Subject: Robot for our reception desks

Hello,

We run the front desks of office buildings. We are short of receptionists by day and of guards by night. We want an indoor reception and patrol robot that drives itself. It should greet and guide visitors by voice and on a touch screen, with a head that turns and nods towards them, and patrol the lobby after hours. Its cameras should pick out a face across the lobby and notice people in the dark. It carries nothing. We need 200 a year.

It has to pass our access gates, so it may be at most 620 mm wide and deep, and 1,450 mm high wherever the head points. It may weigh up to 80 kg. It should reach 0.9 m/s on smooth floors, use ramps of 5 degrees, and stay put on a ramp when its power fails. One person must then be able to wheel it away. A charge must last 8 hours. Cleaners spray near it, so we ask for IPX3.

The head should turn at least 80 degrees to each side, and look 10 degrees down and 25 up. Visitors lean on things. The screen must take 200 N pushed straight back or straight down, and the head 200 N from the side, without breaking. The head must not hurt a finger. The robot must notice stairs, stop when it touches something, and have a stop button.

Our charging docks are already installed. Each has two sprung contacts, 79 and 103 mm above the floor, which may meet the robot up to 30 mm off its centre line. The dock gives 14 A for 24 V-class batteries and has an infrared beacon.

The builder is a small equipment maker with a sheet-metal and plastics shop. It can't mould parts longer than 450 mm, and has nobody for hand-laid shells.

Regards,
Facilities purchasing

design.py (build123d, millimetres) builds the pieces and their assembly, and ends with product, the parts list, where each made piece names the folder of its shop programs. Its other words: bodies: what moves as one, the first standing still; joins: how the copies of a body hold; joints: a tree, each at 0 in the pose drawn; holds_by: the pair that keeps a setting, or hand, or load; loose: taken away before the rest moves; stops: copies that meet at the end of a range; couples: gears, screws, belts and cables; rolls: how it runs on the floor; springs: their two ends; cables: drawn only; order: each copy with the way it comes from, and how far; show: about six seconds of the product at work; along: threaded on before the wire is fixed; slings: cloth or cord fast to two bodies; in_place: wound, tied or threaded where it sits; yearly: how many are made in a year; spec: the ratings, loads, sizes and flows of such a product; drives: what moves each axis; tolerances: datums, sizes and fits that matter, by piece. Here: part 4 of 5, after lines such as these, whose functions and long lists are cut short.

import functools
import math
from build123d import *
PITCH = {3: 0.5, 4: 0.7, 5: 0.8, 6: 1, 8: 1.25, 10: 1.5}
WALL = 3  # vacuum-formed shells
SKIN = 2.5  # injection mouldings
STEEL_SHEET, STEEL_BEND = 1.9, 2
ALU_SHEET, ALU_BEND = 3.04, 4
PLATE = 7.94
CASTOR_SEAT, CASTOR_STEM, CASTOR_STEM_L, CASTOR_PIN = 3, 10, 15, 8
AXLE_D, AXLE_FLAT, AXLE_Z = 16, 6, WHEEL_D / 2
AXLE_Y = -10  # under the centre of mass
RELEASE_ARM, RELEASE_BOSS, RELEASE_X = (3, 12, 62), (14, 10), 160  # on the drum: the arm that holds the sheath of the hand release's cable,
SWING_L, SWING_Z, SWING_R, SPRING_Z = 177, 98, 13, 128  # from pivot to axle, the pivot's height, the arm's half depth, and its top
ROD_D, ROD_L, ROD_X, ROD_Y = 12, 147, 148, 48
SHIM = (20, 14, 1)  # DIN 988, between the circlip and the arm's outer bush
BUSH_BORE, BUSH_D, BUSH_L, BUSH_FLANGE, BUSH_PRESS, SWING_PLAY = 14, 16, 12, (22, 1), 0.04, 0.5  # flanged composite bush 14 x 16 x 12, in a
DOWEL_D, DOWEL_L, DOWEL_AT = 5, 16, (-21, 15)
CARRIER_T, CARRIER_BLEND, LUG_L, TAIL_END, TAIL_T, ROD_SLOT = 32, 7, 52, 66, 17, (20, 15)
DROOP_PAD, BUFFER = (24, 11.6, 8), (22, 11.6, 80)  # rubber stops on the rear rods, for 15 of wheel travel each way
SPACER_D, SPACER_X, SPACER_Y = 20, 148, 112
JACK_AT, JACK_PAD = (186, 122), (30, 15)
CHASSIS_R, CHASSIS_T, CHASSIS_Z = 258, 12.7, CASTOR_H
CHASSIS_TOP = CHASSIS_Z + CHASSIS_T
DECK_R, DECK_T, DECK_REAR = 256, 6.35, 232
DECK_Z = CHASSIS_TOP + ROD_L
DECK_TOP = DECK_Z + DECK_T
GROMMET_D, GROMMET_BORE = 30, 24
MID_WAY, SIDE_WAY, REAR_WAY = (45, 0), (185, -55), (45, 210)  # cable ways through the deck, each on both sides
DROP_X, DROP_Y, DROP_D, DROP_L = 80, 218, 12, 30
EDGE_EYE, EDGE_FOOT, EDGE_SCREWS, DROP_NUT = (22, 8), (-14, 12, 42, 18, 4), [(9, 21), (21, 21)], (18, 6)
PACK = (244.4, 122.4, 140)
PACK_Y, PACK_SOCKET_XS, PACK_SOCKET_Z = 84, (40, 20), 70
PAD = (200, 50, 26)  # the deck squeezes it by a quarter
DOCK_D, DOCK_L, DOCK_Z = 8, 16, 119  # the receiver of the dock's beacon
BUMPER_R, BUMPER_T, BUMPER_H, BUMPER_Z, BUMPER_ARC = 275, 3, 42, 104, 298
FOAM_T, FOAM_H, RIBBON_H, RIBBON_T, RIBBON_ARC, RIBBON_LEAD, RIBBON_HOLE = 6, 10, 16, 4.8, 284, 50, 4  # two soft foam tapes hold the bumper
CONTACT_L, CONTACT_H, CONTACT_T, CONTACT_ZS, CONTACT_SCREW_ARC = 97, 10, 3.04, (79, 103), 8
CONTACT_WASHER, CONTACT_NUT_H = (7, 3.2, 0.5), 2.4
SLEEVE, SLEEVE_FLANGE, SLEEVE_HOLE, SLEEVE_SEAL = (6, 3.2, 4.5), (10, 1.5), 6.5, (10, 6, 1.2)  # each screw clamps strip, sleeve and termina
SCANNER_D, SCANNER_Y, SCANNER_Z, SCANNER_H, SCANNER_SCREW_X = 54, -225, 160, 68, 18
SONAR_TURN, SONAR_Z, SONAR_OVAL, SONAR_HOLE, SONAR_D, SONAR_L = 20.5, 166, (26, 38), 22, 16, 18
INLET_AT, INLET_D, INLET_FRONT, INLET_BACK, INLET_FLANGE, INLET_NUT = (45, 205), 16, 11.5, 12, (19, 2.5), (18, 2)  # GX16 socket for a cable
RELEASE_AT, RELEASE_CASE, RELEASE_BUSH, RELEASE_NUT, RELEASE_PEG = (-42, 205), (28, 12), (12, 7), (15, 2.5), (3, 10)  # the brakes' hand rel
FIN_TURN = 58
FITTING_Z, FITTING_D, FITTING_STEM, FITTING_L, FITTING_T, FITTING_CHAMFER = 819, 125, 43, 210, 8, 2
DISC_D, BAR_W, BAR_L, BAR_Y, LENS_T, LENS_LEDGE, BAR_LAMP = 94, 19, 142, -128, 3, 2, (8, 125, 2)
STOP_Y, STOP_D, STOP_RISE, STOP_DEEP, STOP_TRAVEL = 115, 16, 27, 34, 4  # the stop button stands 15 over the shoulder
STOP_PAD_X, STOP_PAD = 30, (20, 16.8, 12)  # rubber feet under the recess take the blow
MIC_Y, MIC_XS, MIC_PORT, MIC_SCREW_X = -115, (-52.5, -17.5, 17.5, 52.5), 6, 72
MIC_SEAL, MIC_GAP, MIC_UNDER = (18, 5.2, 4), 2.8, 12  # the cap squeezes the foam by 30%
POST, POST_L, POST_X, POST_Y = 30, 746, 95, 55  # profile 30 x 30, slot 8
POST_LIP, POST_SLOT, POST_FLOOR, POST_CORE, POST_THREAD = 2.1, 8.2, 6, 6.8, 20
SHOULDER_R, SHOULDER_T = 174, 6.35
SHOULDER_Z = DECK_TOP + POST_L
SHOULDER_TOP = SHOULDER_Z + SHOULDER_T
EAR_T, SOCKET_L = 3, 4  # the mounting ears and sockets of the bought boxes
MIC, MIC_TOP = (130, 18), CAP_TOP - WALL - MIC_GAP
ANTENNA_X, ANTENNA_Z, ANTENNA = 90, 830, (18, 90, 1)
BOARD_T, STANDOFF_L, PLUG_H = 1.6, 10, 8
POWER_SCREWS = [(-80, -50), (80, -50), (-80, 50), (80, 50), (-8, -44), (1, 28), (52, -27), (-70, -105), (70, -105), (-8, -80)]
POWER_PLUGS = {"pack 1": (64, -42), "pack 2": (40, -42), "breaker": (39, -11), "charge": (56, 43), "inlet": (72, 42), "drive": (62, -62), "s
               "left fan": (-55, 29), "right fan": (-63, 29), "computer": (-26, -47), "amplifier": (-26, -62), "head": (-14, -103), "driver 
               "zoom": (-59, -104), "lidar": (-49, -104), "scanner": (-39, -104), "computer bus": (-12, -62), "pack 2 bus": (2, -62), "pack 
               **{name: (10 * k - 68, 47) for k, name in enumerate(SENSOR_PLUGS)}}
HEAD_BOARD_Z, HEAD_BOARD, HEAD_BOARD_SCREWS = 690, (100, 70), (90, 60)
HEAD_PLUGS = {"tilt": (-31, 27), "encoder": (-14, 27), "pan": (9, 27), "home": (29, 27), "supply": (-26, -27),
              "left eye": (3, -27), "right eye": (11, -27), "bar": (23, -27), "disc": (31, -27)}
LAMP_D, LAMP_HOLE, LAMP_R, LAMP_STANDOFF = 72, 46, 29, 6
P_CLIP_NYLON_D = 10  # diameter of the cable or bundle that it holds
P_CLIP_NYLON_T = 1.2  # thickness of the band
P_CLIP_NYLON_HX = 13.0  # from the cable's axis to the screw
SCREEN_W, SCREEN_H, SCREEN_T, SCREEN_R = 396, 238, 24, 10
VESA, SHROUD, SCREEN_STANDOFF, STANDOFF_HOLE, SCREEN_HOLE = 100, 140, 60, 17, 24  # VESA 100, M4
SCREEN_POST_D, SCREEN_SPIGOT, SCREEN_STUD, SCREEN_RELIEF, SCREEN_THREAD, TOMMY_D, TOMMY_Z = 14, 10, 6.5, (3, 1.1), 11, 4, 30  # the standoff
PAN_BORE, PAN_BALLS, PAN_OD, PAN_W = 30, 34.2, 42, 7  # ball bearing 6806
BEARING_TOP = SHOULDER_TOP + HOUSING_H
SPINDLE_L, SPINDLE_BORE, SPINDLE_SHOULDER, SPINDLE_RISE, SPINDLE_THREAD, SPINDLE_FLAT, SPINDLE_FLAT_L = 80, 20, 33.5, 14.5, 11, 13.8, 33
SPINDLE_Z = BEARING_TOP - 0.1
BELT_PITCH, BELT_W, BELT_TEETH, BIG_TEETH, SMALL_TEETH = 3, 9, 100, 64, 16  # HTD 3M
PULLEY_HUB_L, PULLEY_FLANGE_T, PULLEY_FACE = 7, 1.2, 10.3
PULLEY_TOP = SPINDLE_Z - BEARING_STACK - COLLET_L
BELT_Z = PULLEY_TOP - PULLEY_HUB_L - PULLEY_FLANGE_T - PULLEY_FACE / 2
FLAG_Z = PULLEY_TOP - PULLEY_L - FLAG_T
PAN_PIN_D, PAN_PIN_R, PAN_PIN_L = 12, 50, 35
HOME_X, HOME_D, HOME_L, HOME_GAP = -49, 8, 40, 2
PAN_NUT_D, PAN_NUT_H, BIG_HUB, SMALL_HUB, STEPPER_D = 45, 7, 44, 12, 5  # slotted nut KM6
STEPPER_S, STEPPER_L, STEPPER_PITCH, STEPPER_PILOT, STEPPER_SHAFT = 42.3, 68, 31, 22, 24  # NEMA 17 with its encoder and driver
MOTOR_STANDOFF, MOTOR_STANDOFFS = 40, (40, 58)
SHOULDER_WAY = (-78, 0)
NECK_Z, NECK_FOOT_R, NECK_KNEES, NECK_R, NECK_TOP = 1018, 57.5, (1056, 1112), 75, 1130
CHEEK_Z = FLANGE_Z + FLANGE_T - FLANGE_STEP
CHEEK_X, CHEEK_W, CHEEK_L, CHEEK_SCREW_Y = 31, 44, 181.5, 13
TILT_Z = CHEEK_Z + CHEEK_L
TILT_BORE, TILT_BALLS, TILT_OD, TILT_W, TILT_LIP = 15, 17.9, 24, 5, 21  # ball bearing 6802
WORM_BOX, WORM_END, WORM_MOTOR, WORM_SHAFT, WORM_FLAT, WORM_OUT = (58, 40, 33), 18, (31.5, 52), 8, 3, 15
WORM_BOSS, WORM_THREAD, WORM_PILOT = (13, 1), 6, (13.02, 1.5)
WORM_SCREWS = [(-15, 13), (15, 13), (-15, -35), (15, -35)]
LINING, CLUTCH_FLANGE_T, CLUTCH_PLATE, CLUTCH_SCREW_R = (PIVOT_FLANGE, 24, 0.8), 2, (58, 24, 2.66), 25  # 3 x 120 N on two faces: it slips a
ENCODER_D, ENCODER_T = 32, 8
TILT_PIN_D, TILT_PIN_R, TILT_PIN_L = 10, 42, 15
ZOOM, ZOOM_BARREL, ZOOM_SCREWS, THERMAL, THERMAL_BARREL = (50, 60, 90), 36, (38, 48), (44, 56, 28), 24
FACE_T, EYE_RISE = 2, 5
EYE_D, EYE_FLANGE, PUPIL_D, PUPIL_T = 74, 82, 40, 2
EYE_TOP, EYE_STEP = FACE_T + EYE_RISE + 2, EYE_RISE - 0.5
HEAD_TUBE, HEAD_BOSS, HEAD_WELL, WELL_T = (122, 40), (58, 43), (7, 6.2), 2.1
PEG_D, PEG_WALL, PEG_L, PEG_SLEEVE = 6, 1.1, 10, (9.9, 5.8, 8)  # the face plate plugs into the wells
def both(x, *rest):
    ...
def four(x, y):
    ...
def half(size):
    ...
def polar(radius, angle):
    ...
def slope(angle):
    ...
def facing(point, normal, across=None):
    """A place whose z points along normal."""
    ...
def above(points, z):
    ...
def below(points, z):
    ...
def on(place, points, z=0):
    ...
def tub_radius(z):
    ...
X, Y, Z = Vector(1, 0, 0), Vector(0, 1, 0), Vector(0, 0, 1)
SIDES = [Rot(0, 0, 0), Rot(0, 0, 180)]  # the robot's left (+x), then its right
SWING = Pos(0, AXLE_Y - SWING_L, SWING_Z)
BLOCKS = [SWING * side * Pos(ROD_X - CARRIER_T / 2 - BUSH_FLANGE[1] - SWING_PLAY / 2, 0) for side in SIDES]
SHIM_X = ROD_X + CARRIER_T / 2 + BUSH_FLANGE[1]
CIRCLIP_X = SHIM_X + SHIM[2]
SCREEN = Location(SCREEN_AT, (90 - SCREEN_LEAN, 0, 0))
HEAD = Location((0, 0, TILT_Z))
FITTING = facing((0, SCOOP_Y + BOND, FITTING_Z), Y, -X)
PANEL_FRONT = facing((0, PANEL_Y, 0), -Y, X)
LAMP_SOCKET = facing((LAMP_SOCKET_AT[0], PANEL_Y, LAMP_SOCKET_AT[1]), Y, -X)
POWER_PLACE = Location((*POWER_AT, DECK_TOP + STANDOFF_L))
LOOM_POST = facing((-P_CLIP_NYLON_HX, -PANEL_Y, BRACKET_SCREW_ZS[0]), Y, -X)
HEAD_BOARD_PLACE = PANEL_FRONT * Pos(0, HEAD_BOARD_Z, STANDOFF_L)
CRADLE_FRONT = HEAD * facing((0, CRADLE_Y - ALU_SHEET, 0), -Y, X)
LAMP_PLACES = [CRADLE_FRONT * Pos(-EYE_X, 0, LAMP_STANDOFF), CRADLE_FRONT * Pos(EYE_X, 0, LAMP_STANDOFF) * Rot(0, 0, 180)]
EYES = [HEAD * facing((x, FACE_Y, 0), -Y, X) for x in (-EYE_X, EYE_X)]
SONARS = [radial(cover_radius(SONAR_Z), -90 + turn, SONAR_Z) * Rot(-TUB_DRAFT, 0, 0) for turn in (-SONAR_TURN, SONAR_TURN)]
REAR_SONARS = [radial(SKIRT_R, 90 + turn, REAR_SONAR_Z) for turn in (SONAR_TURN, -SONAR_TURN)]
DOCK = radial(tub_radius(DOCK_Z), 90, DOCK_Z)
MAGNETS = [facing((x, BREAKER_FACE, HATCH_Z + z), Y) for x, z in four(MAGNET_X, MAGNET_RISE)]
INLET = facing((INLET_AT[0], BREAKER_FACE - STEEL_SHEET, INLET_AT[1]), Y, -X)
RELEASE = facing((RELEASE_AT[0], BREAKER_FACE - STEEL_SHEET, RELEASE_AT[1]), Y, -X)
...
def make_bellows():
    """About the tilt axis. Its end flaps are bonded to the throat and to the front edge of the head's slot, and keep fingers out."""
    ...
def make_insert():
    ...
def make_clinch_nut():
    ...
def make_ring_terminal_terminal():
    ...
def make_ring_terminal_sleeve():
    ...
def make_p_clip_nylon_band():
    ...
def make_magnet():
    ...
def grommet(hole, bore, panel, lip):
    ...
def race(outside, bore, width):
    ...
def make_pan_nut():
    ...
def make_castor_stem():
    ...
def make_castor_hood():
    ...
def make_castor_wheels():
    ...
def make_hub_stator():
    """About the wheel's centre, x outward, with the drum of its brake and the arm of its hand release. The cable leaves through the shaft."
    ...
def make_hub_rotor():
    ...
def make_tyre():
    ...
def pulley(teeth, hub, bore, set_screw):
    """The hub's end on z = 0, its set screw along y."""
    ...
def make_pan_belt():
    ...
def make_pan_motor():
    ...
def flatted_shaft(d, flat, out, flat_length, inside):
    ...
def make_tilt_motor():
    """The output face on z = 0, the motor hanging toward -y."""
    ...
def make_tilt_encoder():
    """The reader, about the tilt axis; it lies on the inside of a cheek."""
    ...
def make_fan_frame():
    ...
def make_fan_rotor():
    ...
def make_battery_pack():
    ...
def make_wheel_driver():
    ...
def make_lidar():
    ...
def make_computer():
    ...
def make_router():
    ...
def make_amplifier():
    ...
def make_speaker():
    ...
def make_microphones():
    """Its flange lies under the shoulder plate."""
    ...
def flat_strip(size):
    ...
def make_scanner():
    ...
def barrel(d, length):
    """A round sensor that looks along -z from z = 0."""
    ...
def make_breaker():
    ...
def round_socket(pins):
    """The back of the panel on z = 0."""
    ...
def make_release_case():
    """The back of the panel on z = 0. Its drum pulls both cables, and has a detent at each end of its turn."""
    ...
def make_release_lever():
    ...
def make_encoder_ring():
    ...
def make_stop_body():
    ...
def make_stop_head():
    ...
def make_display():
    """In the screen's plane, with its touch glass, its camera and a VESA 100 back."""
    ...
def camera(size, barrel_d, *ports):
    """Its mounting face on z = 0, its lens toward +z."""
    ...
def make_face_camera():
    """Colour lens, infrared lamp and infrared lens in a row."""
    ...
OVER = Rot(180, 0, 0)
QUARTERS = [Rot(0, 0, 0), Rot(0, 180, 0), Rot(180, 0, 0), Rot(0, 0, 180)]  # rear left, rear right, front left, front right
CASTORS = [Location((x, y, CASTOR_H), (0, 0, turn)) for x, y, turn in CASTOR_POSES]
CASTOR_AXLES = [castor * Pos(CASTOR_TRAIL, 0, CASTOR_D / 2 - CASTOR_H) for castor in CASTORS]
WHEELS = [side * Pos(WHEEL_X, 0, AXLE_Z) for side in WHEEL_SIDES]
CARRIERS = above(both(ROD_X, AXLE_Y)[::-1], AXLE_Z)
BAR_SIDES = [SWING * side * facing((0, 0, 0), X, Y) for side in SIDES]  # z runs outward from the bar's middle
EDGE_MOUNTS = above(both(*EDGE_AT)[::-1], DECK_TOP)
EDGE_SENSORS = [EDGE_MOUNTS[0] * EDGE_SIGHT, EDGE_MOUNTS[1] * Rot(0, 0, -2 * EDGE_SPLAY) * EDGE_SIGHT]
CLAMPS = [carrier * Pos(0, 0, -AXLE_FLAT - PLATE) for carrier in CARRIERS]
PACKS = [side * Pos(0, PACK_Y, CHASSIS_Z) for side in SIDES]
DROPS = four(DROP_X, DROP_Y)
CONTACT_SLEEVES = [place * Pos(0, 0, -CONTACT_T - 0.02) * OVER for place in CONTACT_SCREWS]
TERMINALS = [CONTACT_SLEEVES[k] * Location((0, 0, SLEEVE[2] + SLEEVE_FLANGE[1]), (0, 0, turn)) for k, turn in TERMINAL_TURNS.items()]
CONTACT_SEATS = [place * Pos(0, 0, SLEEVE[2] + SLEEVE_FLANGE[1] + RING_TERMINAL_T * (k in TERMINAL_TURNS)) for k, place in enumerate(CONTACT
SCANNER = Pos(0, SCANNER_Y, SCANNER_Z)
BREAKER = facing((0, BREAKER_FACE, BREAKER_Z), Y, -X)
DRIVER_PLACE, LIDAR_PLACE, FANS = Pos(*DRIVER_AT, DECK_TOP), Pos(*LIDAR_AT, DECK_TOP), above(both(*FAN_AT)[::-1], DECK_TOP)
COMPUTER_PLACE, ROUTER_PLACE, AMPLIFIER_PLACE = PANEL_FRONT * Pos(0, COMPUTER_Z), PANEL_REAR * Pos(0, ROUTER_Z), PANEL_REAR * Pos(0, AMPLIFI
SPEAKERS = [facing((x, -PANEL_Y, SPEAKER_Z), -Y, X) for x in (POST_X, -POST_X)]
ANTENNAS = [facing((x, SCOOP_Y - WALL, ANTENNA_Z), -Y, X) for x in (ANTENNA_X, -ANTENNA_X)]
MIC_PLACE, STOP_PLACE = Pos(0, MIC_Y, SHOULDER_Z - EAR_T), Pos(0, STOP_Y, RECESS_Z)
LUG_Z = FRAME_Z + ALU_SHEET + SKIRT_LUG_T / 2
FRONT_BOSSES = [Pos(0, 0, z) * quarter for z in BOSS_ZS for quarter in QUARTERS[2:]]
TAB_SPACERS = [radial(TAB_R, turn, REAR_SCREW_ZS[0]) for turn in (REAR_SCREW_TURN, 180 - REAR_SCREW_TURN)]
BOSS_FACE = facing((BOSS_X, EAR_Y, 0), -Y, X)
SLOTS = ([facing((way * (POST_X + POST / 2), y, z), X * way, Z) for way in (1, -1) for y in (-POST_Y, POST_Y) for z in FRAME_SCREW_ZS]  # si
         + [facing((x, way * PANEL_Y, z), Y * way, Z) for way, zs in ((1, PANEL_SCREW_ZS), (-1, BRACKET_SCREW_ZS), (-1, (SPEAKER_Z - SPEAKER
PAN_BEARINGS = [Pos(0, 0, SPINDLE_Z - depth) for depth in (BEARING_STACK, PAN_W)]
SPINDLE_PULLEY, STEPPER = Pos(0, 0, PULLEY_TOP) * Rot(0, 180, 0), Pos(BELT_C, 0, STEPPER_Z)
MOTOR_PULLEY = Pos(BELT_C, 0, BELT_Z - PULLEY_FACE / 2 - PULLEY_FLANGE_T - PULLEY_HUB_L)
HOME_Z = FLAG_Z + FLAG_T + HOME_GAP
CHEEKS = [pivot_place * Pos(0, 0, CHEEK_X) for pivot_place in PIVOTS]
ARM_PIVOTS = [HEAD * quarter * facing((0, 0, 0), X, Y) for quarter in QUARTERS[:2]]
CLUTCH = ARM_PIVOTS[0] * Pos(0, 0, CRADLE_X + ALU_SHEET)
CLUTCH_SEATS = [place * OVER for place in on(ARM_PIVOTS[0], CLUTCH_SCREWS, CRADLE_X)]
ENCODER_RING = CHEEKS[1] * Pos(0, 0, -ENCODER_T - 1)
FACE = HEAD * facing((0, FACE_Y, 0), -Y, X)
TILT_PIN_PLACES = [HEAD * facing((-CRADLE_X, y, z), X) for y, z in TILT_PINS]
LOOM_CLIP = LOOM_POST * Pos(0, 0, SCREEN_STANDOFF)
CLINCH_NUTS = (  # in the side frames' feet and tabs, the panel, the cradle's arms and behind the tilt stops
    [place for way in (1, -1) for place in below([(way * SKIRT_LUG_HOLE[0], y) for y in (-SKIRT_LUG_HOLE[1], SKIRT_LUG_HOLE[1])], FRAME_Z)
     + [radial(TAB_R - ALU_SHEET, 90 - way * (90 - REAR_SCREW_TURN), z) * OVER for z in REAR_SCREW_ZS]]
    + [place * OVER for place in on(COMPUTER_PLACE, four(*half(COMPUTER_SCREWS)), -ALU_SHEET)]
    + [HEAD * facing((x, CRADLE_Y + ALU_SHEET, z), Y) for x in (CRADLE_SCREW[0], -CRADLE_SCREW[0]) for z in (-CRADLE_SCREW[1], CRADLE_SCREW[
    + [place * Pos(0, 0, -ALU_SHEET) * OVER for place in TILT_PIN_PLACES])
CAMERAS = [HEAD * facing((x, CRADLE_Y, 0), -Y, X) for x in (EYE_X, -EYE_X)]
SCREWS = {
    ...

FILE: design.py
    "Head back screw": ("ISO4762", 4, 8, [HEAD * facing((x, -SKIN, z), -Y, X) for x, z in four(*HEAD_TUBE)]),
    "Front column screw": ("ISO7380", 4, 8, [boss * BOSS_FACE * Pos(0, 0, ALU_SHEET) for boss in FRONT_BOSSES]),
    "Lower rear column screw": ("ISO7380", 4, 16, REAR_SCREWS[:2]),
    "Upper rear column screw": ("ISO7380", 4, 10, REAR_SCREWS[2:]),
    "Bezel screw": ("TAPPING", 2.9, 9.5, [place * OVER for place in on(SCREEN, BEZEL_SCREWS, -SCREEN_T)]),
    "Screen screw": ("ISO7380", 4, 10, [place * OVER for place in on(SCREEN, four(VESA / 2, VESA / 2), -SCREEN_T - SCREEN_STANDOFF - ALU_SHEET) + [LOOM_POST * Pos(0, 0, -ALU_SHEET)]]),
}


def placed(piece, places):
    return [place * piece for place in places]


def screws(name):
    return placed(screw(*SCREWS[name][:3]), SCREWS[name][3])


if __name__ == "__main__":
    assembly = Compound(children=[
        Pos(0, 0, CHASSIS_Z) * make_chassis_plate(),  # Chassis plate-1
        Location() * make_base_tub(),  # Base tub-1
        Pos(0, 0, BUMPER_Z) * band(tub_radius(BUMPER_Z + RIBBON_H / 2), RIBBON_T, RIBBON_H, RIBBON_ARC),  # Bumper switch-1
        *placed(band(BUMPER_R - BUMPER_T - FOAM_T, FOAM_T, FOAM_H, BUMPER_ARC), [Pos(0, 0, BUMPER_Z + way * (BUMPER_H - FOAM_H - 2) / 2) for way in (-1, 1)]),  # Bumper foam
        Pos(0, 0, BUMPER_Z) * make_bumper(),  # Bumper-1
        *placed(make_charging_strip(), [Location((0, shift, z), (0, 0, 180)) for z, shift in zip(CONTACT_ZS, CONTACT_SHIFTS)]),  # Charging strip
        *placed(make_contact_sleeve(), CONTACT_SLEEVES),  # Contact sleeve
        *placed(tube(*SLEEVE_SEAL), [place * Pos(0, 0, SLEEVE[2] - SLEEVE_SEAL[2]) for place in CONTACT_SLEEVES]),  # Contact seal
        *placed(tube(*CONTACT_WASHER), CONTACT_SEATS),  # Contact washer
        *placed(hexagon_nut(3, 5.5, CONTACT_NUT_H), [seat * Pos(0, 0, CONTACT_WASHER[2]) for seat in CONTACT_SEATS]),  # Contact nut
        *placed(make_ring_terminal_terminal(), TERMINALS),  # Ring terminal
        *placed(make_ring_terminal_sleeve(), TERMINALS),  # Terminal sleeve
        DOCK * OVER * barrel(DOCK_D, DOCK_L),  # Dock receiver-1
        *placed(make_castor_stem(), CASTORS),  # Castor stem
        *placed(make_castor_hood(), CASTORS),  # Castor hood
        *placed(make_castor_wheels(), CASTOR_AXLES),  # Castor wheels
        *placed(barrel(DROP_D, DROP_L), above(DROPS, CHASSIS_Z)),  # Drop sensor
        *placed(hexagon_nut(DROP_D, *DROP_NUT), above(DROPS, CHASSIS_TOP) + [sensor * Pos(0, 0, z) for sensor in EDGE_SENSORS for z in (0, DROP_NUT[1] + EDGE_EYE[1])]),  # Drop sensor nut
        *placed(make_guide_rod(), above(RODS, CHASSIS_TOP)),  # Guide rod
        *placed(make_deck_spacer(), above(both(SPACER_X, SPACER_Y), CHASSIS_TOP)),  # Deck spacer
        *placed(tube(*DROOP_PAD), above(SPRING_RODS, CHASSIS_TOP)),  # Droop pad
        *placed(stop_pin(*JACK_PAD, 8), below(four(*JACK_AT), CHASSIS_Z)),  # Jack pad
        *placed(make_pivot_block(), BLOCKS),  # Pivot block
        *placed(dowel(DOWEL_D, DOWEL_L), above(DOWELS, CHASSIS_TOP - DOWEL_L / 2)),  # Block dowel
        *placed(make_swing_bush(), [block * facing((0, 0, 0), X) for block in BLOCKS] + [side * Pos(0, 0, ROD_X + CARRIER_T / 2) for side in BAR_SIDES]),  # Swing bush
        SWING * facing((0, 0, 0), X, Y) * make_swing_bar(),  # Swing bar-1
        *placed(make_wheel_carrier(), CARRIERS),  # Wheel carrier
        *placed(make_carrier_bush(), [side * Pos(0, 0, ROD_X - CARRIER_T / 2 + BUSH_FLANGE[1]) for side in BAR_SIDES]),  # Carrier bush
        *placed(tube(*SHIM), [side * Pos(0, 0, SHIM_X) for side in BAR_SIDES]),  # Swing shim
        *placed(make_swing_circlip(), [side * Pos(0, 0, CIRCLIP_X) for side in BAR_SIDES]),  # Swing circlip
        *placed(make_hub_stator(), WHEELS),  # Hub motor stator
        *placed(make_hub_rotor(), WHEELS),  # Hub motor rotor
        *placed(make_tyre(), WHEELS),  # Tyre
        *placed(make_axle_clamp(), CLAMPS),  # Axle clamp
        *placed(tube(*BUFFER), above(SPRING_RODS, DECK_Z - BUFFER[2])),  # Bump buffer
        *placed(make_wheel_spring(), above(SPRING_RODS, SPRING_Z)),  # Wheel spring
        *placed(make_battery_tray(), [pack * Pos(0, 0, -STEEL_SHEET) for pack in PACKS]),  # Battery tray
        *placed(make_battery_pack(), PACKS),  # Battery pack
        *placed(flat_strip(PAD), [pack * Pos(0, 0, PACK[2]) for pack in PACKS]),  # Battery pad
        Pos(0, SCANNER_Y, CHASSIS_TOP) * make_scanner_stand(),  # Scanner stand-1
        SCANNER * make_scanner(),  # Laser scanner-1
        Pos(0, 0, DECK_Z) * make_deck(),  # Deck-1
        *placed(grommet(GROMMET_D, GROMMET_BORE, DECK_T, 3), above(WAYS, DECK_Z)),  # Deck grommet
        *placed(make_post(), above(four(POST_X, POST_Y), DECK_TOP)),  # Post
        Location() * make_base_cover(),  # Base cover-1
        *placed(make_sonar_horn(), SONARS),  # Sonar horn
        *placed(barrel(SONAR_D, SONAR_L), [place * Pos(0, 0, 1) * OVER for place in SONARS] + [place * OVER for place in REAR_SONARS]),  # Sonar sensor
        Location() * make_breaker_bracket(),  # Breaker bracket-1
        BREAKER * make_breaker(),  # Main switch-1
        INLET * round_socket(2),  # Charging socket-1
        INLET * Pos(0, 0, STEEL_SHEET) * hexagon_nut(INLET_D, *INLET_NUT),  # Charging socket nut-1
        RELEASE * make_release_case(),  # Brake release-1
        RELEASE * make_release_lever(),  # Brake release lever-1
        RELEASE * Pos(0, 0, STEEL_SHEET) * hexagon_nut(RELEASE_BUSH[0], *RELEASE_NUT),  # Brake release nut-1
        DRIVER_PLACE * make_wheel_driver(),  # Wheel driver-1
        LIDAR_PLACE * make_lidar(),  # Lidar-1
        EDGE_MOUNTS[0] * make_left_edge_mount(),  # Left edge mount-1
        EDGE_MOUNTS[1] * make_right_edge_mount(),  # Right edge mount-1
        *placed(barrel(DROP_D, DROP_L), EDGE_SENSORS),  # Edge sensor
        *placed(make_fan_frame(), FANS),  # Fan frame
        *placed(make_fan_rotor(), FANS),  # Fan rotor
        *placed(standoff(3, 5.5, STANDOFF_L, 6), on(POWER_PLACE, POWER_SCREWS, -STANDOFF_L) + on(HEAD_BOARD_PLACE, four(*half(HEAD_BOARD_SCREWS)), -STANDOFF_L)),  # Board standoff
        POWER_PLACE * make_power_board(),  # Power board-1
        *placed(make_slot_nut(), [slot * Pos(0, 0, -POST_LIP) for slot in SLOTS]),  # Slot nut
        Location() * make_left_side_frame(),  # Left side frame-1
        Location() * make_right_side_frame(),  # Right side frame-1
        *placed(make_clinch_nut(), CLINCH_NUTS),  # Clinch nut
        PANEL_FRONT * make_electronics_panel(),  # Electronics panel-1
        COMPUTER_PLACE * make_computer(),  # Computer-1
        ROUTER_PLACE * make_router(),  # Router-1
        AMPLIFIER_PLACE * make_amplifier(),  # Amplifier-1
        LAMP_SOCKET * round_socket(4),  # Lamp socket-1
        LAMP_SOCKET * Pos(0, 0, ALU_SHEET) * hexagon_nut(INLET_D, *INLET_NUT),  # Lamp socket nut-1
        HEAD_BOARD_PLACE * make_head_board(),  # Head board-1
        Location() * make_screen_bracket(),  # Screen bracket-1
        LOOM_CLIP * OVER * standoff(4, 7, SCREEN_STANDOFF, 8),  # Loom standoff-1
        LOOM_CLIP * Pos(-P_CLIP_NYLON_HX, 0) * make_p_clip_nylon_band(),  # Loom clip-1
        LOOM_CLIP * Pos(0, 0, 2 * P_CLIP_NYLON_T + 0.2) * hexagon_nut(4, 7, 3.2),  # Loom clip nut-1
        *placed(make_speaker(), SPEAKERS),  # Speaker
        Location() * make_front_skirt(),  # Front skirt-1
        Location() * make_sensor_window(),  # Sensor window-1
        Location() * make_rear_skirt(),  # Rear skirt-1
        Rot(0, 0, -FIN_TURN) * make_left_fin(),  # Left fin-1
        Rot(0, 0, FIN_TURN) * make_right_fin(),  # Right fin-1
        *placed(make_skirt_lug(), [Pos(0, 0, LUG_Z) * quarter for quarter in QUARTERS]),  # Skirt lug
        Location() * make_hatch(),  # Hatch-1
        *placed(make_magnet(), MAGNETS),  # Hatch magnet
        *placed(make_waist_ring(), SIDES),  # Waist ring
        Pos(0, 0, SHOULDER_Z) * make_shoulder_plate(),  # Shoulder plate-1
        Pos(*SHOULDER_WAY, SHOULDER_Z) * grommet(GROMMET_D, GROMMET_BORE, SHOULDER_T, 3),  # Shoulder grommet-1
        Pos(0, 0, SHOULDER_TOP) * make_pan_housing(),  # Pan housing-1
        *placed(race(PAN_OD, PAN_BALLS + 0.1, PAN_W), PAN_BEARINGS),  # Pan bearing outer ring
        *placed(race(PAN_BALLS, PAN_BORE, PAN_W), PAN_BEARINGS),  # Pan bearing inner ring
        PAN_BEARINGS[0] * Pos(0, 0, PAN_W) * make_bearing_spacer(),  # Bearing spacer-1
        PAN_BEARINGS[0] * Pos(0, 0, PAN_W) * make_inner_spacer(),  # Inner spacer-1
        Pos(0, 0, BEARING_TOP) * make_bearing_retainer(),  # Bearing retainer-1
        *placed(stop_pin(PAN_PIN_D, PAN_PIN_L, 5), below(PAN_PINS, SHOULDER_Z)),  # Pan stop pin
        Pos(HOME_X, 0, HOME_Z) * barrel(HOME_D, HOME_L),  # Home switch-1
        Pos(HOME_X, 0, SHOULDER_Z - 4) * hexagon_nut(HOME_D, 13, 4),  # Home switch nut-1
        *placed(standoff(5, 8, MOTOR_STANDOFF, 8), below(MOTOR_POSTS, SHOULDER_Z)),  # Motor standoff
        MIC_PLACE * make_microphones(),  # Microphone array-1
        *placed(tube(*MIC_SEAL), above([(x, MIC_Y) for x in MIC_XS], MIC_TOP)),  # Microphone seal
        *placed(make_stop_pad(), below(both(STOP_PAD_X, STOP_Y), SHOULDER_TOP)),  # Stop button pad
        Location() * make_shoulder_cap(),  # Shoulder cap-1
        STOP_PLACE * make_stop_body(),  # Stop button-1
        STOP_PLACE * make_stop_head(),  # Stop button head-1
        STOP_PLACE * Pos(0, 0, -WALL - 4) * tube(20, STOP_D, 4),  # Stop button nut-1
        Pos(0, 0, SPINDLE_Z) * make_pan_spindle(),  # Pan spindle-1
        Pos(0, 0, PULLEY_TOP) * make_pulley_spacer(),  # Pulley spacer-1
        SPINDLE_PULLEY * pulley(BIG_TEETH, BIG_HUB, PAN_BORE, 4),  # Spindle pulley-1
        Pos(0, 0, FLAG_Z) * make_stop_flag(),  # Stop flag-1
        Pos(0, 0, FLAG_Z - PAN_NUT_H) * make_pan_nut(),  # Thread-lock spindle nut-1
        STEPPER * make_motor_plate(),  # Motor plate-1
        STEPPER * make_pan_motor(),  # Pan motor-1
        STEPPER * flatted_shaft(STEPPER_D, STEPPER_D / 2 - 0.5, STEPPER_SHAFT, 20, 29.9),  # Pan motor shaft-1
        MOTOR_PULLEY * pulley(SMALL_TEETH, SMALL_HUB, STEPPER_D, 3),  # Motor pulley-1
        Pos(0, 0, BELT_Z) * make_pan_belt(),  # Pan belt-1
        Location() * make_neck(),  # Neck-1
        Pos(0, 0, NECK_TOP) * make_collar(),  # Collar-1
        HEAD * make_visor(),  # Visor-1
        HEAD * make_bellows(),  # Bellows-1
        CHEEKS[0] * make_drive_cheek(),  # Drive cheek-1
        CHEEKS[1] * make_yoke_cheek(),  # Yoke cheek-1
        *placed(make_yoke_tie(), on(CHEEKS[0], TIES, -2 * CHEEK_X)),  # Yoke tie
        *placed(race(TILT_OD, TILT_BALLS + 0.1, TILT_W), [cheek * Pos(0, 0, PLATE - TILT_W) for cheek in CHEEKS]),  # Tilt bearing outer ring
        *placed(race(TILT_BALLS, TILT_BORE, TILT_W), [cheek * Pos(0, 0, PLATE - TILT_W) for cheek in CHEEKS]),  # Tilt bearing inner ring
        CHEEKS[0] * make_tilt_motor(),  # Tilt motor-1
        CHEEKS[0] * flatted_shaft(WORM_SHAFT, WORM_FLAT, WORM_OUT, 12, 24.9),  # Tilt motor shaft-1
        CHEEKS[1] * make_tilt_encoder(),  # Tilt encoder-1
        ENCODER_RING * make_encoder_ring(),  # Encoder ring-1
        ARM_PIVOTS[0] * make_drive_pivot(),  # Drive pivot-1
        *placed(tube(*LINING), [CLUTCH, CLUTCH * Pos(0, 0, LINING[2] + CLUTCH_FLANGE_T)]),  # Clutch lining
        CLUTCH * Pos(0, 0, 2 * LINING[2] + CLUTCH_FLANGE_T) * make_clutch_plate(),  # Clutch plate-1
        *placed(make_clutch_spring(), CLUTCH_SEATS),  # Clutch spring
        ARM_PIVOTS[1] * make_hollow_pivot(),  # Hollow pivot-1
        *placed(make_cradle_arm(), [HEAD * quarter for quarter in QUARTERS[:2]]),  # Cradle arm
        *placed(stop_pin(TILT_PIN_D, TILT_PIN_L, 4), TILT_PIN_PLACES),  # Tilt stop pin
        CRADLE_FRONT * make_cradle_plate(),  # Cradle plate-1
        CAMERAS[0] * camera(ZOOM, ZOOM_BARREL, ZOOM_SOCKET, ZOOM_SUPPLY),  # Zoom camera-1
        CAMERAS[1] * camera(THERMAL, THERMAL_BARREL, THERMAL_SOCKET),  # Thermal camera-1
        CRADLE_FRONT * make_face_camera(),  # Face camera-1
        *placed(standoff(3, 5.5, LAMP_STANDOFF, 3), [place for lamp in LAMP_PLACES for place in on(lamp, [(0, -LAMP_R), (0, LAMP_R)], -LAMP_STANDOFF)]),  # Lamp standoff
        *placed(make_lamp_board(), LAMP_PLACES + [FITTING]),  # Lamp board
        HEAD * make_head_front(),  # Head front-1
        HEAD * make_head_back(),  # Head back-1
        *placed(make_insert(), [HEAD * facing((x, 0, z), -Y, X) for x, z in four(*HEAD_TUBE)]),  # Head insert
        *placed(make_eye_lens(), EYES),  # Eye lens
        *placed(make_lens_hood(), EYES),  # Lens hood
        EYES[0] * Pos(0, 0, EYE_TOP - PUPIL_T) * barrel(PUPIL_D, PUPIL_T),  # Germanium window-1
        EYES[1] * Pos(0, 0, EYE_TOP - PUPIL_T) * barrel(PUPIL_D, PUPIL_T),  # Glass window-1
        FACE * make_face_plate(),  # Face plate-1
        *placed(tube(*PEG_SLEEVE), on(FACE, four(*HEAD_TUBE), 1.5 - PEG_L)),  # Peg sleeve
        *placed(make_eye_ring(), [eye * Pos(0, 0, FACE_T) for eye in EYES]),  # Eye ring
        Location() * make_front_column(),  # Front column-1
        Location() * make_shield(),  # Shield-1
        *placed(make_shell_boss(), FRONT_BOSSES),  # Shell boss
        *placed(make_insert(), [boss * BOSS_FACE for boss in FRONT_BOSSES]),  # Boss insert
        *placed(make_tab_spacer(), TAB_SPACERS),  # Tab spacer
        Location() * make_rear_column(),  # Rear column-1
        *placed(flat_strip(ANTENNA), ANTENNAS),  # Antenna

        FITTING * make_back_fitting(),  # Back fitting-1
        FITTING * Pos(0, BAR_Y) * flat_strip(BAR_LAMP),  # Bar lamp-1
        FITTING * Pos(0, 0, FITTING_T - LENS_T) * make_back_disc(),  # Back disc lens-1
        FITTING * Pos(0, 0, FITTING_T - LENS_T) * make_back_bar(),  # Back bar lens-1
        SCREEN * make_screen_bezel(),  # Screen bezel-1
        SCREEN * make_display(),  # Touch display-1
        SCREEN * make_screen_back(),  # Screen back-1
        *placed(make_screen_standoff(), [place * OVER for place in on(SCREEN, four(VESA / 2, VESA / 2), -SCREEN_T)]),  # Screen standoff
        *screws("Nylon-patch tub screw"),  # Nylon-patch tub screw
        *screws("Contact screw"),  # Contact screw
        *screws("Thread-lock chassis screw"),  # Thread-lock chassis screw
        *screws("Thread-lock block screw"),  # Thread-lock block screw
        *screws("Thread-lock clamp screw"),  # Thread-lock clamp screw
        *screws("Nylon-patch tray screw"),  # Nylon-patch tray screw
        *screws("Scanner screw"),  # Scanner screw
        *screws("Stand screw"),  # Stand screw
        *screws("Thread-lock post foot screw"),  # Thread-lock post foot screw
        *screws("Cover screw"),  # Cover screw
        *screws("Breaker bracket screw"),  # Breaker bracket screw
        *screws("Thread-lock deck screw"),  # Thread-lock deck screw
        *screws("Thread-lock driver screw"),  # Thread-lock driver screw
        *screws("Lidar screw"),  # Lidar screw
        *screws("Edge mount screw"),  # Edge mount screw
        *screws("Fan screw"),  # Fan screw
        *screws("Board screw"),  # Board screw
        *screws("Frame screw"),  # Frame screw
        *screws("Speaker screw"),  # Speaker screw
        *screws("Computer screw"),  # Computer screw
        *screws("Router screw"),  # Router screw
        *screws("Skirt screw"),  # Skirt screw
        *screws("Thread-lock housing screw"),  # Thread-lock housing screw
        *screws("Microphone screw"),  # Microphone screw
        *screws("Thread-lock post head screw"),  # Thread-lock post head screw
        *screws("Nylon-patch cap screw"),  # Nylon-patch cap screw
        *screws("Thread-lock stepper screw"),  # Thread-lock stepper screw
        *screws("Thread-lock motor plate screw"),  # Thread-lock motor plate screw
        *screws("Thread-lock motor pulley set screw"),  # Thread-lock motor pulley set screw
        *screws("Thread-lock spindle pulley set screw"),  # Thread-lock spindle pulley set screw
        *screws("Nylon-patch cheek screw"),  # Nylon-patch cheek screw
        *screws("Nylon-patch neck screw"),  # Nylon-patch neck screw
        *screws("Thread-lock yoke screw"),  # Thread-lock yoke screw
        *screws("Thread-lock tie screw"),  # Thread-lock tie screw
        *screws("Thread-lock cradle screw"),  # Thread-lock cradle screw
        *screws("Thread-lock pivot screw"),  # Thread-lock pivot screw
        *screws("Thread-lock clutch screw"),  # Thread-lock clutch screw
        *screws("Thread-lock encoder set screw"),  # Thread-lock encoder set screw
        *screws("Thread-lock pivot set screw"),  # Thread-lock pivot set screw
        *screws("Camera screw"),  # Camera screw
        *screws("Face camera screw"),  # Face camera screw
        *screws("Lamp screw"),  # Lamp screw
        *screws("Head front screw"),  # Head front screw
        *screws("Head back screw"),  # Head back screw
        *screws("Front column screw"),  # Front column screw
        *screws("Lower rear column screw"),  # Lower rear column screw
        *screws("Upper rear column screw"),  # Upper rear column screw
        *screws("Bezel screw"),  # Bezel screw
        *screws("Screen screw"),  # Screen screw
    ])


# ---------------------------------------------------------------- the product's lists

def at(place):
    return [round(v, 3) for v in (place.position if isinstance(place, Location) else place)]


def normal(place):
    return Plane(place).z_dir


def copies(name, *numbers):
    """Copies of a piece by their numbers; without numbers, the first, or all of a screw."""
    return [f"{name}-{k}" for k in numbers or range(1, len(SCREWS[name][3]) + 1 if name in SCREWS else 2)]


def first(name, count):
    return copies(name, *range(1, count + 1))


def ones(*names):
    return [copy for name in names for copy in copies(name)]


def thread(male, d, start, end, pitch=None):
    return {"male": male, "d": d, "pitch": pitch or PITCH[d], "from": list(start), "to": list(end)}


def tapped(d, points, z, end):
    return [thread(False, d, (x, y, z), (x, y, end)) for x, y in points]


def made(folder, material, finish, **more):
    return {"folder": folder, "material": material, "finish": finish, **more}


def bought(name, material, finish, grams, *threads, **more):
    return {"bought": name, "material": material, "finish": finish, "grams": grams, **({"threads": list(threads)} if threads else {}), **more}


def bought_standoff(m, length, stud, grams):
    return bought(f"male-female hexagon standoff M{m} x {length} + {stud}, brass", "brass", "brass", grams, thread(True, m, (0, 0, 0), (0, 0, -stud)), *tapped(m, [(0, 0)], length, length - min(2 * m, length - 1)))


def put(names, way, travel=60):
    return {"put": [names] if isinstance(names, str) else names, "from": at(way), "travel": travel}


def drive_in(name, *numbers):
    """One step for each direction in which these screws go in."""
    ways = {}
    for copy in copies(name, *numbers):
        ways.setdefault(tuple(at(normal(SCREWS[name][3][int(copy.split("-")[-1]) - 1]))), []).append(copy)
    return [put(names, way, SCREWS[name][2] + 4) for way, names in ways.items()]


def group(name, start, *steps):
    return {"group": name, "steps": [{"put": start}, *steps]}


def clinched(sheet):
    """A sheet with its nuts pressed in."""
    return group(sheet, [sheet], *(put(nut, normal(CLINCH_NUTS[int(nut.split("-")[-1]) - 1]), 4) for nut in CLINCHED[sheet]))


def lead(place, length=25):
    """A cable's end in a socket, and its first corner."""
    return place.position, place.position + normal(place) * length


def cable(d, *run, finish="black rubber"):
    """A loom through corners, each bent round; a body's name stands before the corners that it carries."""
    corners, body = [], "frame"
    for item in run:
        if isinstance(item, str):
            body = item
        else:
            corners.append((body, Vector(item)))
    ways = [(b[1] - a[1]) for a, b in zip(corners, corners[1:])]
    tans = [0, *(slope(a.get_angle(b) / 2) for a, b in zip(ways, ways[1:])), 0]
    room = [way.length / max(a + b, 0.01) for way, a, b in zip(ways, tans, tans[1:])]
    through = [[corners[0][0], at(corners[0][1]), at(ways[0].normalized())]]
    for k in range(1, len(corners) - 1):
        (body, point), leg = corners[k], tans[k] * min(6 * d, 0.97 * room[k - 1], 0.97 * room[k])
        through += [[body, at(point + way.normalized() * side * leg), at(way.normalized())] for side, way in ((-1, ways[k - 1]), (1, ways[k]))][:2 if leg > 0.5 else 1]
    return {"d": d, "finish": finish, "through": through + [[corners[-1][0], at(corners[-1][1]), at(ways[-1].normalized())]]}


def power_plug(name, z, shift=0):
    x, y = POWER_PLUGS[name]
    plug = (POWER_PLACE * Pos(x + shift, y, BOARD_T + PLUG_H)).position
    return Vector(plug.X, plug.Y, z), plug


def head_plug(name, length=30):
    return lead(HEAD_BOARD_PLACE * Pos(*HEAD_PLUGS[name], BOARD_T + PLUG_H), length)[::-1]


def computer_port(name, z):
    """From the height z, along the lane in front of the computer."""
    port, corner = lead(COMPUTER_PLACE * COMPUTER_PORTS[name], 36)
    return Vector(corner.X, corner.Y, z), corner, port


def spindle_way(k):
    """Through the spindle to the clip, which takes the loom's weight; it twists over the 260 between."""
    (x, y), clip = polar(5.3 * bool(k), 360 / 7 * k), (LOOM_CLIP * Pos(-P_CLIP_NYLON_HX, 0, P_CLIP_NYLON_D / 2 + P_CLIP_NYLON_T)).position
    return "neck", (x, y, CHEEK_Z + 12), "frame", (x, y, SPINDLE_Z - SPINDLE_L - 70), *(clip + (*polar(3.2 * bool(k), 360 / 7 * k), z) for z in (24, -24))


def head_cable(d, k, inside, turn_x, *rest):
    """From the head through the hollow pivot, down the yoke and through the spindle."""
    y, z = polar(2.9, 60 * k)
    return cable(d, "head", *inside, (turn_x, y, TILT_Z + z), "neck", (-9.5, y, TILT_Z + z), (2 * z - 9.5, 1.5 * y, CHEEK_Z + 56), *spindle_way((1, 2, 0, 4, 5, 6)[k]), *rest)


def base_sensor_cables(way, side):
    """The drop sensors, the sonars and the edge sensor of one side; each has a plug of its own."""
    (x, y), (rear_x, rear_y), top = SIDE_WAY, REAR_WAY, CHASSIS_Z + DROP_L
    sided = lambda *points: [(way * p[0], *p[1:]) for p in points]
    return [cable(3, *sided((DROP_X, -DROP_Y, top), (DROP_X, -DROP_Y, 145), (152, -168, 158), (190, -95, 175), (x + 4, y + 3, 190), (x + 4, y + 3, 275), (x, 100, 300)), *power_plug(f"{side} front", 300)),
            cable(3, *lead(SONARS[way > 0] * Pos(0, 0, 1 - SONAR_L) * OVER), *sided((142, -172, 168), (184, -98, 180), (x, y - 5, 192), (x, y - 5, 280), (x - 5, 98, 306)), *power_plug(f"{side} sonar", 306)),
            cable(3, *sided((DROP_X, DROP_Y, top), (DROP_X, DROP_Y, 130), (rear_x + 7, rear_y, 175), (rear_x + 7, rear_y, 278)), *power_plug(f"{side} rear", 278)),
            cable(3, *lead(REAR_SONARS[way > 0] * Pos(0, 0, -SONAR_L) * OVER, 20), *sided((rear_x + 5, rear_y + 6, 185), (rear_x + 5, rear_y + 6, 284)), *power_plug(f"{side} rear sonar", 284)),
            cable(3, *lead(EDGE_SENSORS[way < 0] * Pos(0, 0, DROP_L)), *sided((68, -20, 290), (68, 100, 290)), *power_plug(f"{side} edge", 290))]


def release_cable(way, side, outlet):
    """A Bowden cable from the lever, behind the rear pack and over the wheel, to the brake."""
    start, low = lead(RELEASE * outlet, 45)
    return cable(4, start, low, (way * 20 + low.X, 165, low.Z), (way * 175, 165, low.Z), (way * 175, 80, 200), (way * 175, 30, 200),
                 f"{side} carrier", (way * RELEASE_X, AXLE_Y, 195), (way * RELEASE_X, AXLE_Y, AXLE_Z + RELEASE_ARM[2]), finish="grey rubber")


def pack_cables(k, way):
    """Power and bus; their loops let the pack down until its sockets are in reach."""
    loop = lambda lane, x: [(way * u, way * lane, z) for u, z in ((-25, CHASSIS_Z + PACK_SOCKET_Z), (-25, 190), (x, 190), (x, 300 + 15 * k))]
    mouth = PACK_Y - PACK[1] / 2 - SOCKET_L
    return [cable(7, *lead(PACKS[k] * PACK_SOCKET, mouth + 4), *loop(-4, MID_WAY[0] - 5), *power_plug(f"pack {k + 1}", 300 + 15 * k), finish="red rubber"),
            cable(3, *lead(PACKS[k] * PACK_BUS, mouth - 9), *loop(9, MID_WAY[0])[:3], (way * MID_WAY[0], way * 9, 280), *power_plug(f"pack {k + 1} bus", 280), finish="grey rubber")]


WHITE, BLUE, BLACK, GLOW = "white paint", "#1463c0 paint", "black plastic", "#2f8fff plastic"
STEEL, SHEET_ALU, BAR_ALU = "steel DC01", "aluminium 5052-H32", "aluminium 6061-T6"
CASTOR_NAME, FAN_NAME = "twin-wheel castor 60, M10 x 15, 50 kg, with a short hood", "axial fan 60 x 60 x 25, 12 V 1.8 W, 38 m3/h"
HUB_NAME = "brushless hub servo motor 6.5 inch, 24 V 160 W, 8 N m, with 1400-line encoder, TPU tyre and spring-applied 24 V holding brake 4 N m with a hand release for a Bowden cable"
RELEASE_NAME = "panel control lever for two Bowden cables, bush M12 x 1 with its nut, 90 degrees between detents, with an NC switch 24 V 1 A"
STEPPER_NAME = "closed-loop NEMA 17 stepper motor 42 x 48, 0.55 N m, 24 V, with encoder and RS-485 driver that has a logic supply of its own"
WORM_NAME, ENCODER_NAME = "self-locking worm gear motor 24 V 10 rpm, 3.5 N m, 58 x 40, shaft 8 mm", "magnetic encoder ring and reader 32, bore 15, absolute 14 bit, 5 V"
STOP_NAME, PAN_BEARING_NAME = "one-piece emergency stop button for a 16 mm hole, latching, 2 NC, 24 V 3 A, IP65", "thin section bearing 30 x 42 x 7, radial, 2.9 kN"
TERMINAL_NAME, INLET_NAME = "crimp ring terminal M3, blue, 1.5-2.5 mm2", "keyed round panel socket M16 x 1 with its nut, 2 pins, 125 V 7 A"
LAMP_SOCKET_NAME = "keyed round panel socket M16 x 1 with its nut, 4 pins, 125 V 5 A"
SIDE_NAMES = ("left", "right")
CLINCHED = {sheet: copies("Clinch nut", *range(low, high + 1)) for sheet, low, high in (("Left side frame-1", 1, 4), ("Right side frame-1", 5, 8), ("Electronics panel-1", 9, 12), ("Cradle arm-1", 13, 14), ("Cradle arm-2", 15, 18))}
FORWARD, TOUR = normal(SCREEN), 600

product = {
    "name": "Indoor reception and patrol robot",
    "yearly": 200,
    "pieces": {
        "Chassis plate": made("chassis_plate", "mild steel S235", "dark grey paint", threads=[thread(False, DROP_D, (x, y, 0), (x, y, CHASSIS_T), 1) for x, y in DROPS]),
        "Base tub": made("base_tub", "ABS", BLUE),
        "Bumper": made("bumper", "ABS", "#1c1c1e plastic"),
        "Charging strip": made("charging_strip", "brass C260", "nickel"),
        "Contact sleeve": made("contact_sleeve", "brass C360", "nickel"),
        "Guide rod": made("guide_rod", "free-cutting steel 11SMnPb30", "zinc steel"),
        "Deck spacer": made("deck_spacer", BAR_ALU, "aluminium"),
        "Wheel carrier": made("wheel_carrier", BAR_ALU, "aluminium"),
        "Pivot block": made("pivot_block", BAR_ALU, "aluminium"),
        "Swing bar": made("swing_bar", "alloy steel 42CrMo4", "blackened steel"),
        "Axle clamp": made("axle_clamp", "structural steel S355", "zinc steel"),
        "Wheel spring": made("wheel_spring", "spring steel", "steel"),
        "Battery tray": made("battery_tray", STEEL, "zinc steel"),
        "Scanner stand": made("scanner_stand", STEEL, "zinc steel"),
        "Deck": made("deck", "mild steel S235", "dark grey paint"),
        "Post": made("post", "aluminium 6063-T6", "aluminium"),
        "Base cover": made("base_cover", "ABS", WHITE),
        "Sonar horn": made("sonar_horn", "PA12", "white plastic"),
        "Breaker bracket": made("breaker_bracket", STEEL, "zinc steel"),
        "Left edge mount": made("left_edge_mount", "PA12", "white plastic"),
        "Right edge mount": made("right_edge_mount", "PA12", "white plastic"),
        "Power board": made("power_board", "FR4", "green"),
        "Left side frame": made("left_side_frame", SHEET_ALU, "aluminium"),
        "Right side frame": made("right_side_frame", SHEET_ALU, "aluminium"),
        "Electronics panel": made("electronics_panel", SHEET_ALU, "aluminium"),
        "Head board": made("head_board", "FR4", "green"),
        "Screen bracket": made("screen_bracket", SHEET_ALU, "aluminium"),
        "Front skirt": made("front_skirt", "ABS", WHITE),
        "Sensor window": made("sensor_window", "PC", BLACK),
        "Rear skirt": made("rear_skirt", "ABS", WHITE),
        "Left fin": made("left_fin", "ABS", BLUE),
        "Right fin": made("right_fin", "ABS", BLUE),
        "Skirt lug": made("skirt_lug", "ABS", "white plastic"),
        "Hatch": made("hatch", "ABS", WHITE),
        "Waist ring": made("waist_ring", "ABS", BLUE),
        "Shoulder plate": made("shoulder_plate", SHEET_ALU, "aluminium", threads=[thread(False, HOME_D, (HOME_X, 0, 0), (HOME_X, 0, SHOULDER_T), 1)]),
        "Pan housing": made("pan_housing", BAR_ALU, "aluminium"),
        "Bearing spacer": made("bearing_spacer", BAR_ALU, "aluminium"),
        "Inner spacer": made("inner_spacer", BAR_ALU, "aluminium"),
        "Bearing retainer": made("bearing_retainer", SHEET_ALU, "aluminium"),
        "Shoulder cap": made("shoulder_cap", "ABS", WHITE),
        "Pan spindle": made("pan_spindle", BAR_ALU, "aluminium", threads=[thread(True, PAN_BORE, (0, 0, -SPINDLE_L), (0, 0, SPINDLE_THREAD - SPINDLE_L), 1.5)]),
        "Pulley spacer": made("pulley_spacer", BAR_ALU, "aluminium"),
        "Stop flag": made("stop_flag", STEEL, "zinc steel"),
        "Motor plate": made("motor_plate", SHEET_ALU, "aluminium"),
        "Neck": made("neck", "ABS", "#161618 plastic"),
        "Collar": made("collar", "ABS", "white plastic"),
        "Visor": made("visor", "PA12", "white plastic"),
        "Yoke cheek": made("yoke_cheek", BAR_ALU, "aluminium"),
        "Drive cheek": made("drive_cheek", BAR_ALU, "aluminium"),
        "Yoke tie": made("yoke_tie", BAR_ALU, "aluminium"),
        "Clutch plate": made("clutch_plate", STEEL, "zinc steel"),
        "Drive pivot": made("drive_pivot", "stainless steel 303", "stainless steel"),
        "Hollow pivot": made("hollow_pivot", "stainless steel 303", "stainless steel"),
        "Cradle arm": made("cradle_arm", SHEET_ALU, "aluminium"),
        "Cradle plate": made("cradle_plate", SHEET_ALU, "aluminium"),
        "Lamp board": made("lamp_board", "FR4", "white"),
        "Head front": made("head_front", "PC-ABS", "white plastic"),
        "Head back": made("head_back", "PC-ABS", "white plastic"),
        "Eye lens": made("eye_lens", "acrylic", GLOW),
        "Lens hood": made("lens_hood", "ABS", BLACK),
        "Face plate": made("face_plate", "PC", "#161618 plastic"),
        "Eye ring": made("eye_ring", "ABS", "#d8d8d8 plastic"),
        "Front column": made("front_column", "ABS", WHITE),
        "Shield": made("shield", "ABS", BLUE),
        "Shell boss": made("shell_boss", "ABS", "white plastic"),
        "Tab spacer": made("tab_spacer", "PA12", "white plastic"),
        "Rear column": made("rear_column", "ABS", WHITE),
        "Back fitting": made("back_fitting", "ABS", "#3a3a3e plastic"),
        "Back disc lens": made("back_disc", "acrylic", GLOW),
        "Back bar lens": made("back_bar", "acrylic", GLOW),
        "Screen bezel": made("screen_bezel", "PC-ABS", "#222224 plastic"),
        "Screen back": made("screen_back", "PC-ABS", "#222224 plastic"),
        "Screen standoff": made("screen_standoff", "free-cutting steel 11SMnPb30", "zinc steel", threads=[thread(True, 4, (0, 0, -SKIN - 1.2), (0, 0, -SKIN - SCREEN_STUD))]),
        "Bumper switch": bought("four-wire ribbon switch 16 x 4.8, 1320 long, 24 V, 5 N", "rubber EPDM", "black rubber", 125),
        "Dock receiver": bought("infrared beacon receiver 8 x 16, 12 V 5 mA", "PC", BLACK, 2),
        "Bumper foam": bought("double-sided open-cell foam tape 10 x 6, 1400 long, 10 kPa at 25%", "foam", "black foam", 8),
        "Contact washer": {"bought": "DIN137 M3"},
        "Contact nut": {"bought": "ISO4032 M3"},
        "Contact seal": bought("soft rubber washer 6 x 10 x 1.5", "rubber EPDM", "black rubber", 0.09),
        "Ring terminal": bought(TERMINAL_NAME, "copper, tinned", "tin", 0.59),
        "Terminal sleeve": bought(TERMINAL_NAME, "pvc", "blue plastic", 0.09),
        "Clinch nut": {"bought": "CLINCH M4"},
        "Castor stem": bought(CASTOR_NAME, "mild steel", "zinc steel", 25, thread(True, CASTOR_STEM, (0, 0, 0), (0, 0, CASTOR_STEM_L))),
        "Castor hood": bought(CASTOR_NAME, "PA6", BLACK, 41),
        "Castor wheels": bought(CASTOR_NAME, "PA6", BLACK, 56),
        "Drop sensor": bought("optical distance sensor M12 x 30, 12 V 20 mA", "brass", "nickel", 18, thread(True, DROP_D, (0, 0, 0), (0, 0, DROP_L), 1)),
        "Edge sensor": bought("infrared time-of-flight distance sensor M12 x 30, range 1 m, 12 V 20 mA", "brass", "nickel", 18, thread(True, DROP_D, (0, 0, 0), (0, 0, DROP_L), 1)),
        "Drop sensor nut": {"bought": "ISO4035 M12x1"},
        "Droop pad": bought("rubber washer 12 x 24 x 8", "rubber", "black rubber", 3.4),
        "Jack pad": bought("rubber-faced jack pad 30 x 15, M8 stud, 40 kg", "rubber", "black rubber", 22, thread(True, 8, (0, 0, 0), (0, 0, -9))),
        "Block dowel": {"bought": f"ISO2338 {DOWEL_D}x{DOWEL_L}"},
        "Swing bush": bought("flanged composite bush 14 x 16 x 12, flange 22", "mild steel strip with sintered bronze and PTFE lining", "tin-plated steel", 5.58),
        "Carrier bush": bought("wrapped composite bush 14 x 16 x 15", "mild steel strip with sintered bronze and PTFE lining", "tin-plated steel", 5.3),
        "Swing shim": bought("shim ring 14 x 20 x 1, steel, DIN 988", "steel strip, cold rolled", "steel", 1.26),
        "Swing circlip": bought("shaft circlip DIN 471 14 x 1, groove 13.4 x 1.1", "spring steel", "blackened spring steel", 0.65),
        "Hub motor stator": bought(HUB_NAME, "steel", "steel", 2300),
        "Hub motor rotor": bought(HUB_NAME, "aluminium", "dark grey paint", 1260),
        "Tyre": bought(HUB_NAME, "TPU", "black rubber", 340),
        "Bump buffer": bought("polyurethane rubber buffer tube 22 x 12, 80 long", "rubber", "red rubber", 25),
        "Battery pack": bought("lithium iron phosphate battery pack 25.6 V 20 Ah, with thermistor, 30 A fuse and BMS protection that limits the current between packs and counts the charge, RS-485", "steel", "#27508c paint", 5400),
        "Battery pad": bought("self-adhesive sponge pad 50 x 26, 200 long", "foam", "black foam", 25),
        "Laser scanner": bought("2D laser scanner 54 x 68, 12 V 2.5 W, Ethernet", "PC", BLACK, 190, *tapped(3, both(SCANNER_SCREW_X, 0), 0, 8)),
        **dict.fromkeys(("Deck grommet", "Shoulder grommet"), bought("rubber grommet for a 30 mm hole, 30 x 24, 6.4 mm panel", "rubber", "black rubber", 5, flexible=True)),
        "Sonar sensor": bought("sealed ultrasonic distance sensor 16 x 18, 12 V 10 mA", "aluminium", "white paint", 8),
        "Main switch": bought("rocker switch circuit breaker 30 A 32 V, snap-in 22 x 37", "PA6", BLACK, 45),
        **{f"{use} socket": bought(name, "zinc", "nickel", 12, thread(True, INLET_D, (0, 0, 0), (0, 0, INLET_FRONT), 1)) for use, name in (("Charging", INLET_NAME), ("Lamp", LAMP_SOCKET_NAME))},
        **{f"{use} socket nut": bought(name, "brass", "nickel", 1.4, thread(False, INLET_D, (0, 0, 0), (0, 0, INLET_NUT[1]), 1)) for use, name in (("Charging", INLET_NAME), ("Lamp", LAMP_SOCKET_NAME))},
        "Brake release": bought(RELEASE_NAME, "zinc", "zinc steel", 38, thread(True, RELEASE_BUSH[0], (0, 0, 0), (0, 0, RELEASE_BUSH[1]), 1)),
        "Brake release lever": bought(RELEASE_NAME, "zinc", "red paint", 12),
        "Brake release nut": bought(RELEASE_NAME, "brass", "nickel", 1.7, thread(False, RELEASE_BUSH[0], (0, 0, 0), (0, 0, RELEASE_NUT[1]), 1)),
        "Wheel driver": bought("dual servo driver 24 V, 2 x 15 A, 30 A peak, CAN, with a logic supply of its own, two stop inputs, brake resistor and two 24 V brake outputs", "aluminium", "black paint", 450),
        "Lidar": bought("solid-state lidar, 32 lines, 12 V 8 W, Ethernet", "aluminium", "black paint", 330),
        "Fan frame": bought(FAN_NAME, "PBT", BLACK, 38),
        "Fan rotor": bought(FAN_NAME, "PBT", "dark grey plastic", 26),
        "Board standoff": bought_standoff(3, STANDOFF_L, 6, 2.2),
        "Slot nut": bought("T-slot nut with sprung ball for profile 30, slot 8, M5, steel", "mild steel", "zinc steel", 9, *tapped(5, [(0, 0)], 1.6, -5.2)),
        "Computer": bought("fanless navigation and vision computer, 9 to 36 V 35 W, with IMU, CAN, RS-485 and 4 Ethernet ports", "aluminium", "dark grey paint", 1500),
        "Router": bought("4G/5G and Wi-Fi router 12 V 5 W", "steel", "black paint", 300),
        "Amplifier": bought("stereo amplifier 9 to 36 V, 2 x 10 W", "aluminium", "black paint", 120),
        "Speaker": bought("enclosed loudspeaker 40 x 84, 8 ohm 10 W", "ABS", BLACK, 160),
        "Hatch magnet": {"bought": "MAGNET 10x3"},
        "Pan bearing outer ring": bought(PAN_BEARING_NAME, "bearing steel", "ground steel", 15),
        "Pan bearing inner ring": bought(PAN_BEARING_NAME, "bearing steel", "ground steel", 10),
        "Pan stop pin": bought("urethane-covered stop pin buffer 12 x 35, M5 stud", "steel", "black rubber", 16, thread(True, 5, (0, 0, 0), (0, 0, -6))),
        "Home switch": bought("optical home switch M8 x 40, 24 V 15 mA", "brass", "nickel", 14, thread(True, HOME_D, (0, 0, 0), (0, 0, HOME_L), 1)),
        "Home switch nut": {"bought": "ISO4035 M8x1"},
        "Motor standoff": bought_standoff(5, MOTOR_STANDOFF, 8, 18),
        "Microphone array": bought("four-microphone array, USB 5 V 0.5 W", "ABS", BLACK, 70),
        "Microphone seal": bought("self-adhesive foam sealing washer 5.2 x 18 x 4", "foam", "black foam", 0.1),
        "Stop button": bought(STOP_NAME, "PA6", "yellow plastic", 10, thread(True, STOP_D, (0, 0, 0), (0, 0, -10), 1)),
        "Stop button head": bought(STOP_NAME, "PA6", "red plastic", 6),
        "Stop button nut": bought("panel ring nut M16x1, 20 wide, 4 thick", "PA6", "grey plastic", 1.5, thread(False, STOP_D, (0, 0, 0), (0, 0, 4), 1)),
        "Stop button pad": {"bought": f"FOOT {STOP_PAD[0]}x{STOP_PAD[2]}"},
        "Spindle pulley": bought("timing pulley HTD 3M, 64 teeth, 9 mm belt, bore 30", "aluminium 6061", "aluminium", 78, thread(False, 4, (0, PAN_BORE / 2, PULLEY_HUB_L / 2), (0, BIG_HUB / 2, PULLEY_HUB_L / 2))),
        "Thread-lock spindle nut": bought("slotted nut KM6, M30x1.5", "steel", "steel", 43, thread(False, PAN_BORE, (0, 0, 0), (0, 0, PAN_NUT_H), 1.5)),
        "Pan motor": bought(STEPPER_NAME, "steel", "black paint", 440, *tapped(3, four(STEPPER_PITCH / 2, STEPPER_PITCH / 2), 0, -4.5)),
        "Pan motor shaft": bought(STEPPER_NAME, "steel", "steel", 8),
        "Motor pulley": bought("timing pulley HTD 3M, 16 teeth, 9 mm belt, bore 5", "aluminium 6061", "aluminium", 6.6, thread(False, 3, (0, STEPPER_D / 2, PULLEY_HUB_L / 2), (0, SMALL_HUB / 2, PULLEY_HUB_L / 2))),
        "Pan belt": bought("timing belt HTD 3M, 3 mm pitch, 9 wide, endless, 300 long, 100 teeth", "rubber", "black rubber", 5.9, flexible=True),
        "Tilt bearing outer ring": {"bought": "BEARING 6802"},
        "Tilt bearing inner ring": {"bought": "BEARING 6802"},
        "Tilt motor": bought(WORM_NAME, "zinc", "zinc steel", 390, *tapped(4, WORM_SCREWS, 0, -WORM_THREAD)),
        "Tilt motor shaft": bought(WORM_NAME, "steel", "steel", 15),
        "Tilt encoder": bought(ENCODER_NAME, "zinc", "black paint", 30, *tapped(4, WORM_SCREWS[2:], 0, -8)),
        "Encoder ring": bought(ENCODER_NAME, "steel", "steel", 35, thread(False, 3, (0, TILT_BORE / 2, ENCODER_T / 2), (0, ENCODER_D / 2, ENCODER_T / 2))),
        "Clutch lining": bought("friction washer 24 x 40 x 0.8, dry, friction 0.3", "phenolic laminate", "#5a4632 plastic", 1.2),
        "Clutch spring": bought("stack of 5 disc springs DIN 2093 A, 8 x 4.2 x 0.4, free length 3, 120 N as fitted", "spring steel", "blackened steel", 0.55, flexible=True),
        "Bellows": bought("pleated way cover 78 wide, 4 to 75 long, coated polyester fabric", "fabric", "white fabric", 3, flexible=True),
        "Peg sleeve": bought("rubber sleeve 10 x 6, 8 long", "rubber EPDM", "black rubber", 0.5),
        "Tilt stop pin": bought("urethane-covered stop pin buffer 10 x 15, M4 stud", "steel", "black rubber", 5, thread(True, 4, (0, 0, 0), (0, 0, -5))),
        "Zoom camera": bought("zoom block camera, 2 megapixels, 25x, 12 V 4 W", "aluminium", "black paint", 290, *tapped(3, four(*half(ZOOM_SCREWS)), 0, -7)),
        "Thermal camera": bought("thermal camera module 256 x 192, USB 5 V 1 W", "aluminium", "black paint", 90, *tapped(3, four(*half(ZOOM_SCREWS)), 0, -7)),
        "Face camera": bought("colour and infrared face camera module, USB 5 V 1.5 W", "ABS", "#0b0b0d plastic", 35),
        "Lamp standoff": bought_standoff(3, LAMP_STANDOFF, 3, 1.2),
        "Head insert": {"bought": "INSERT M4x6"},
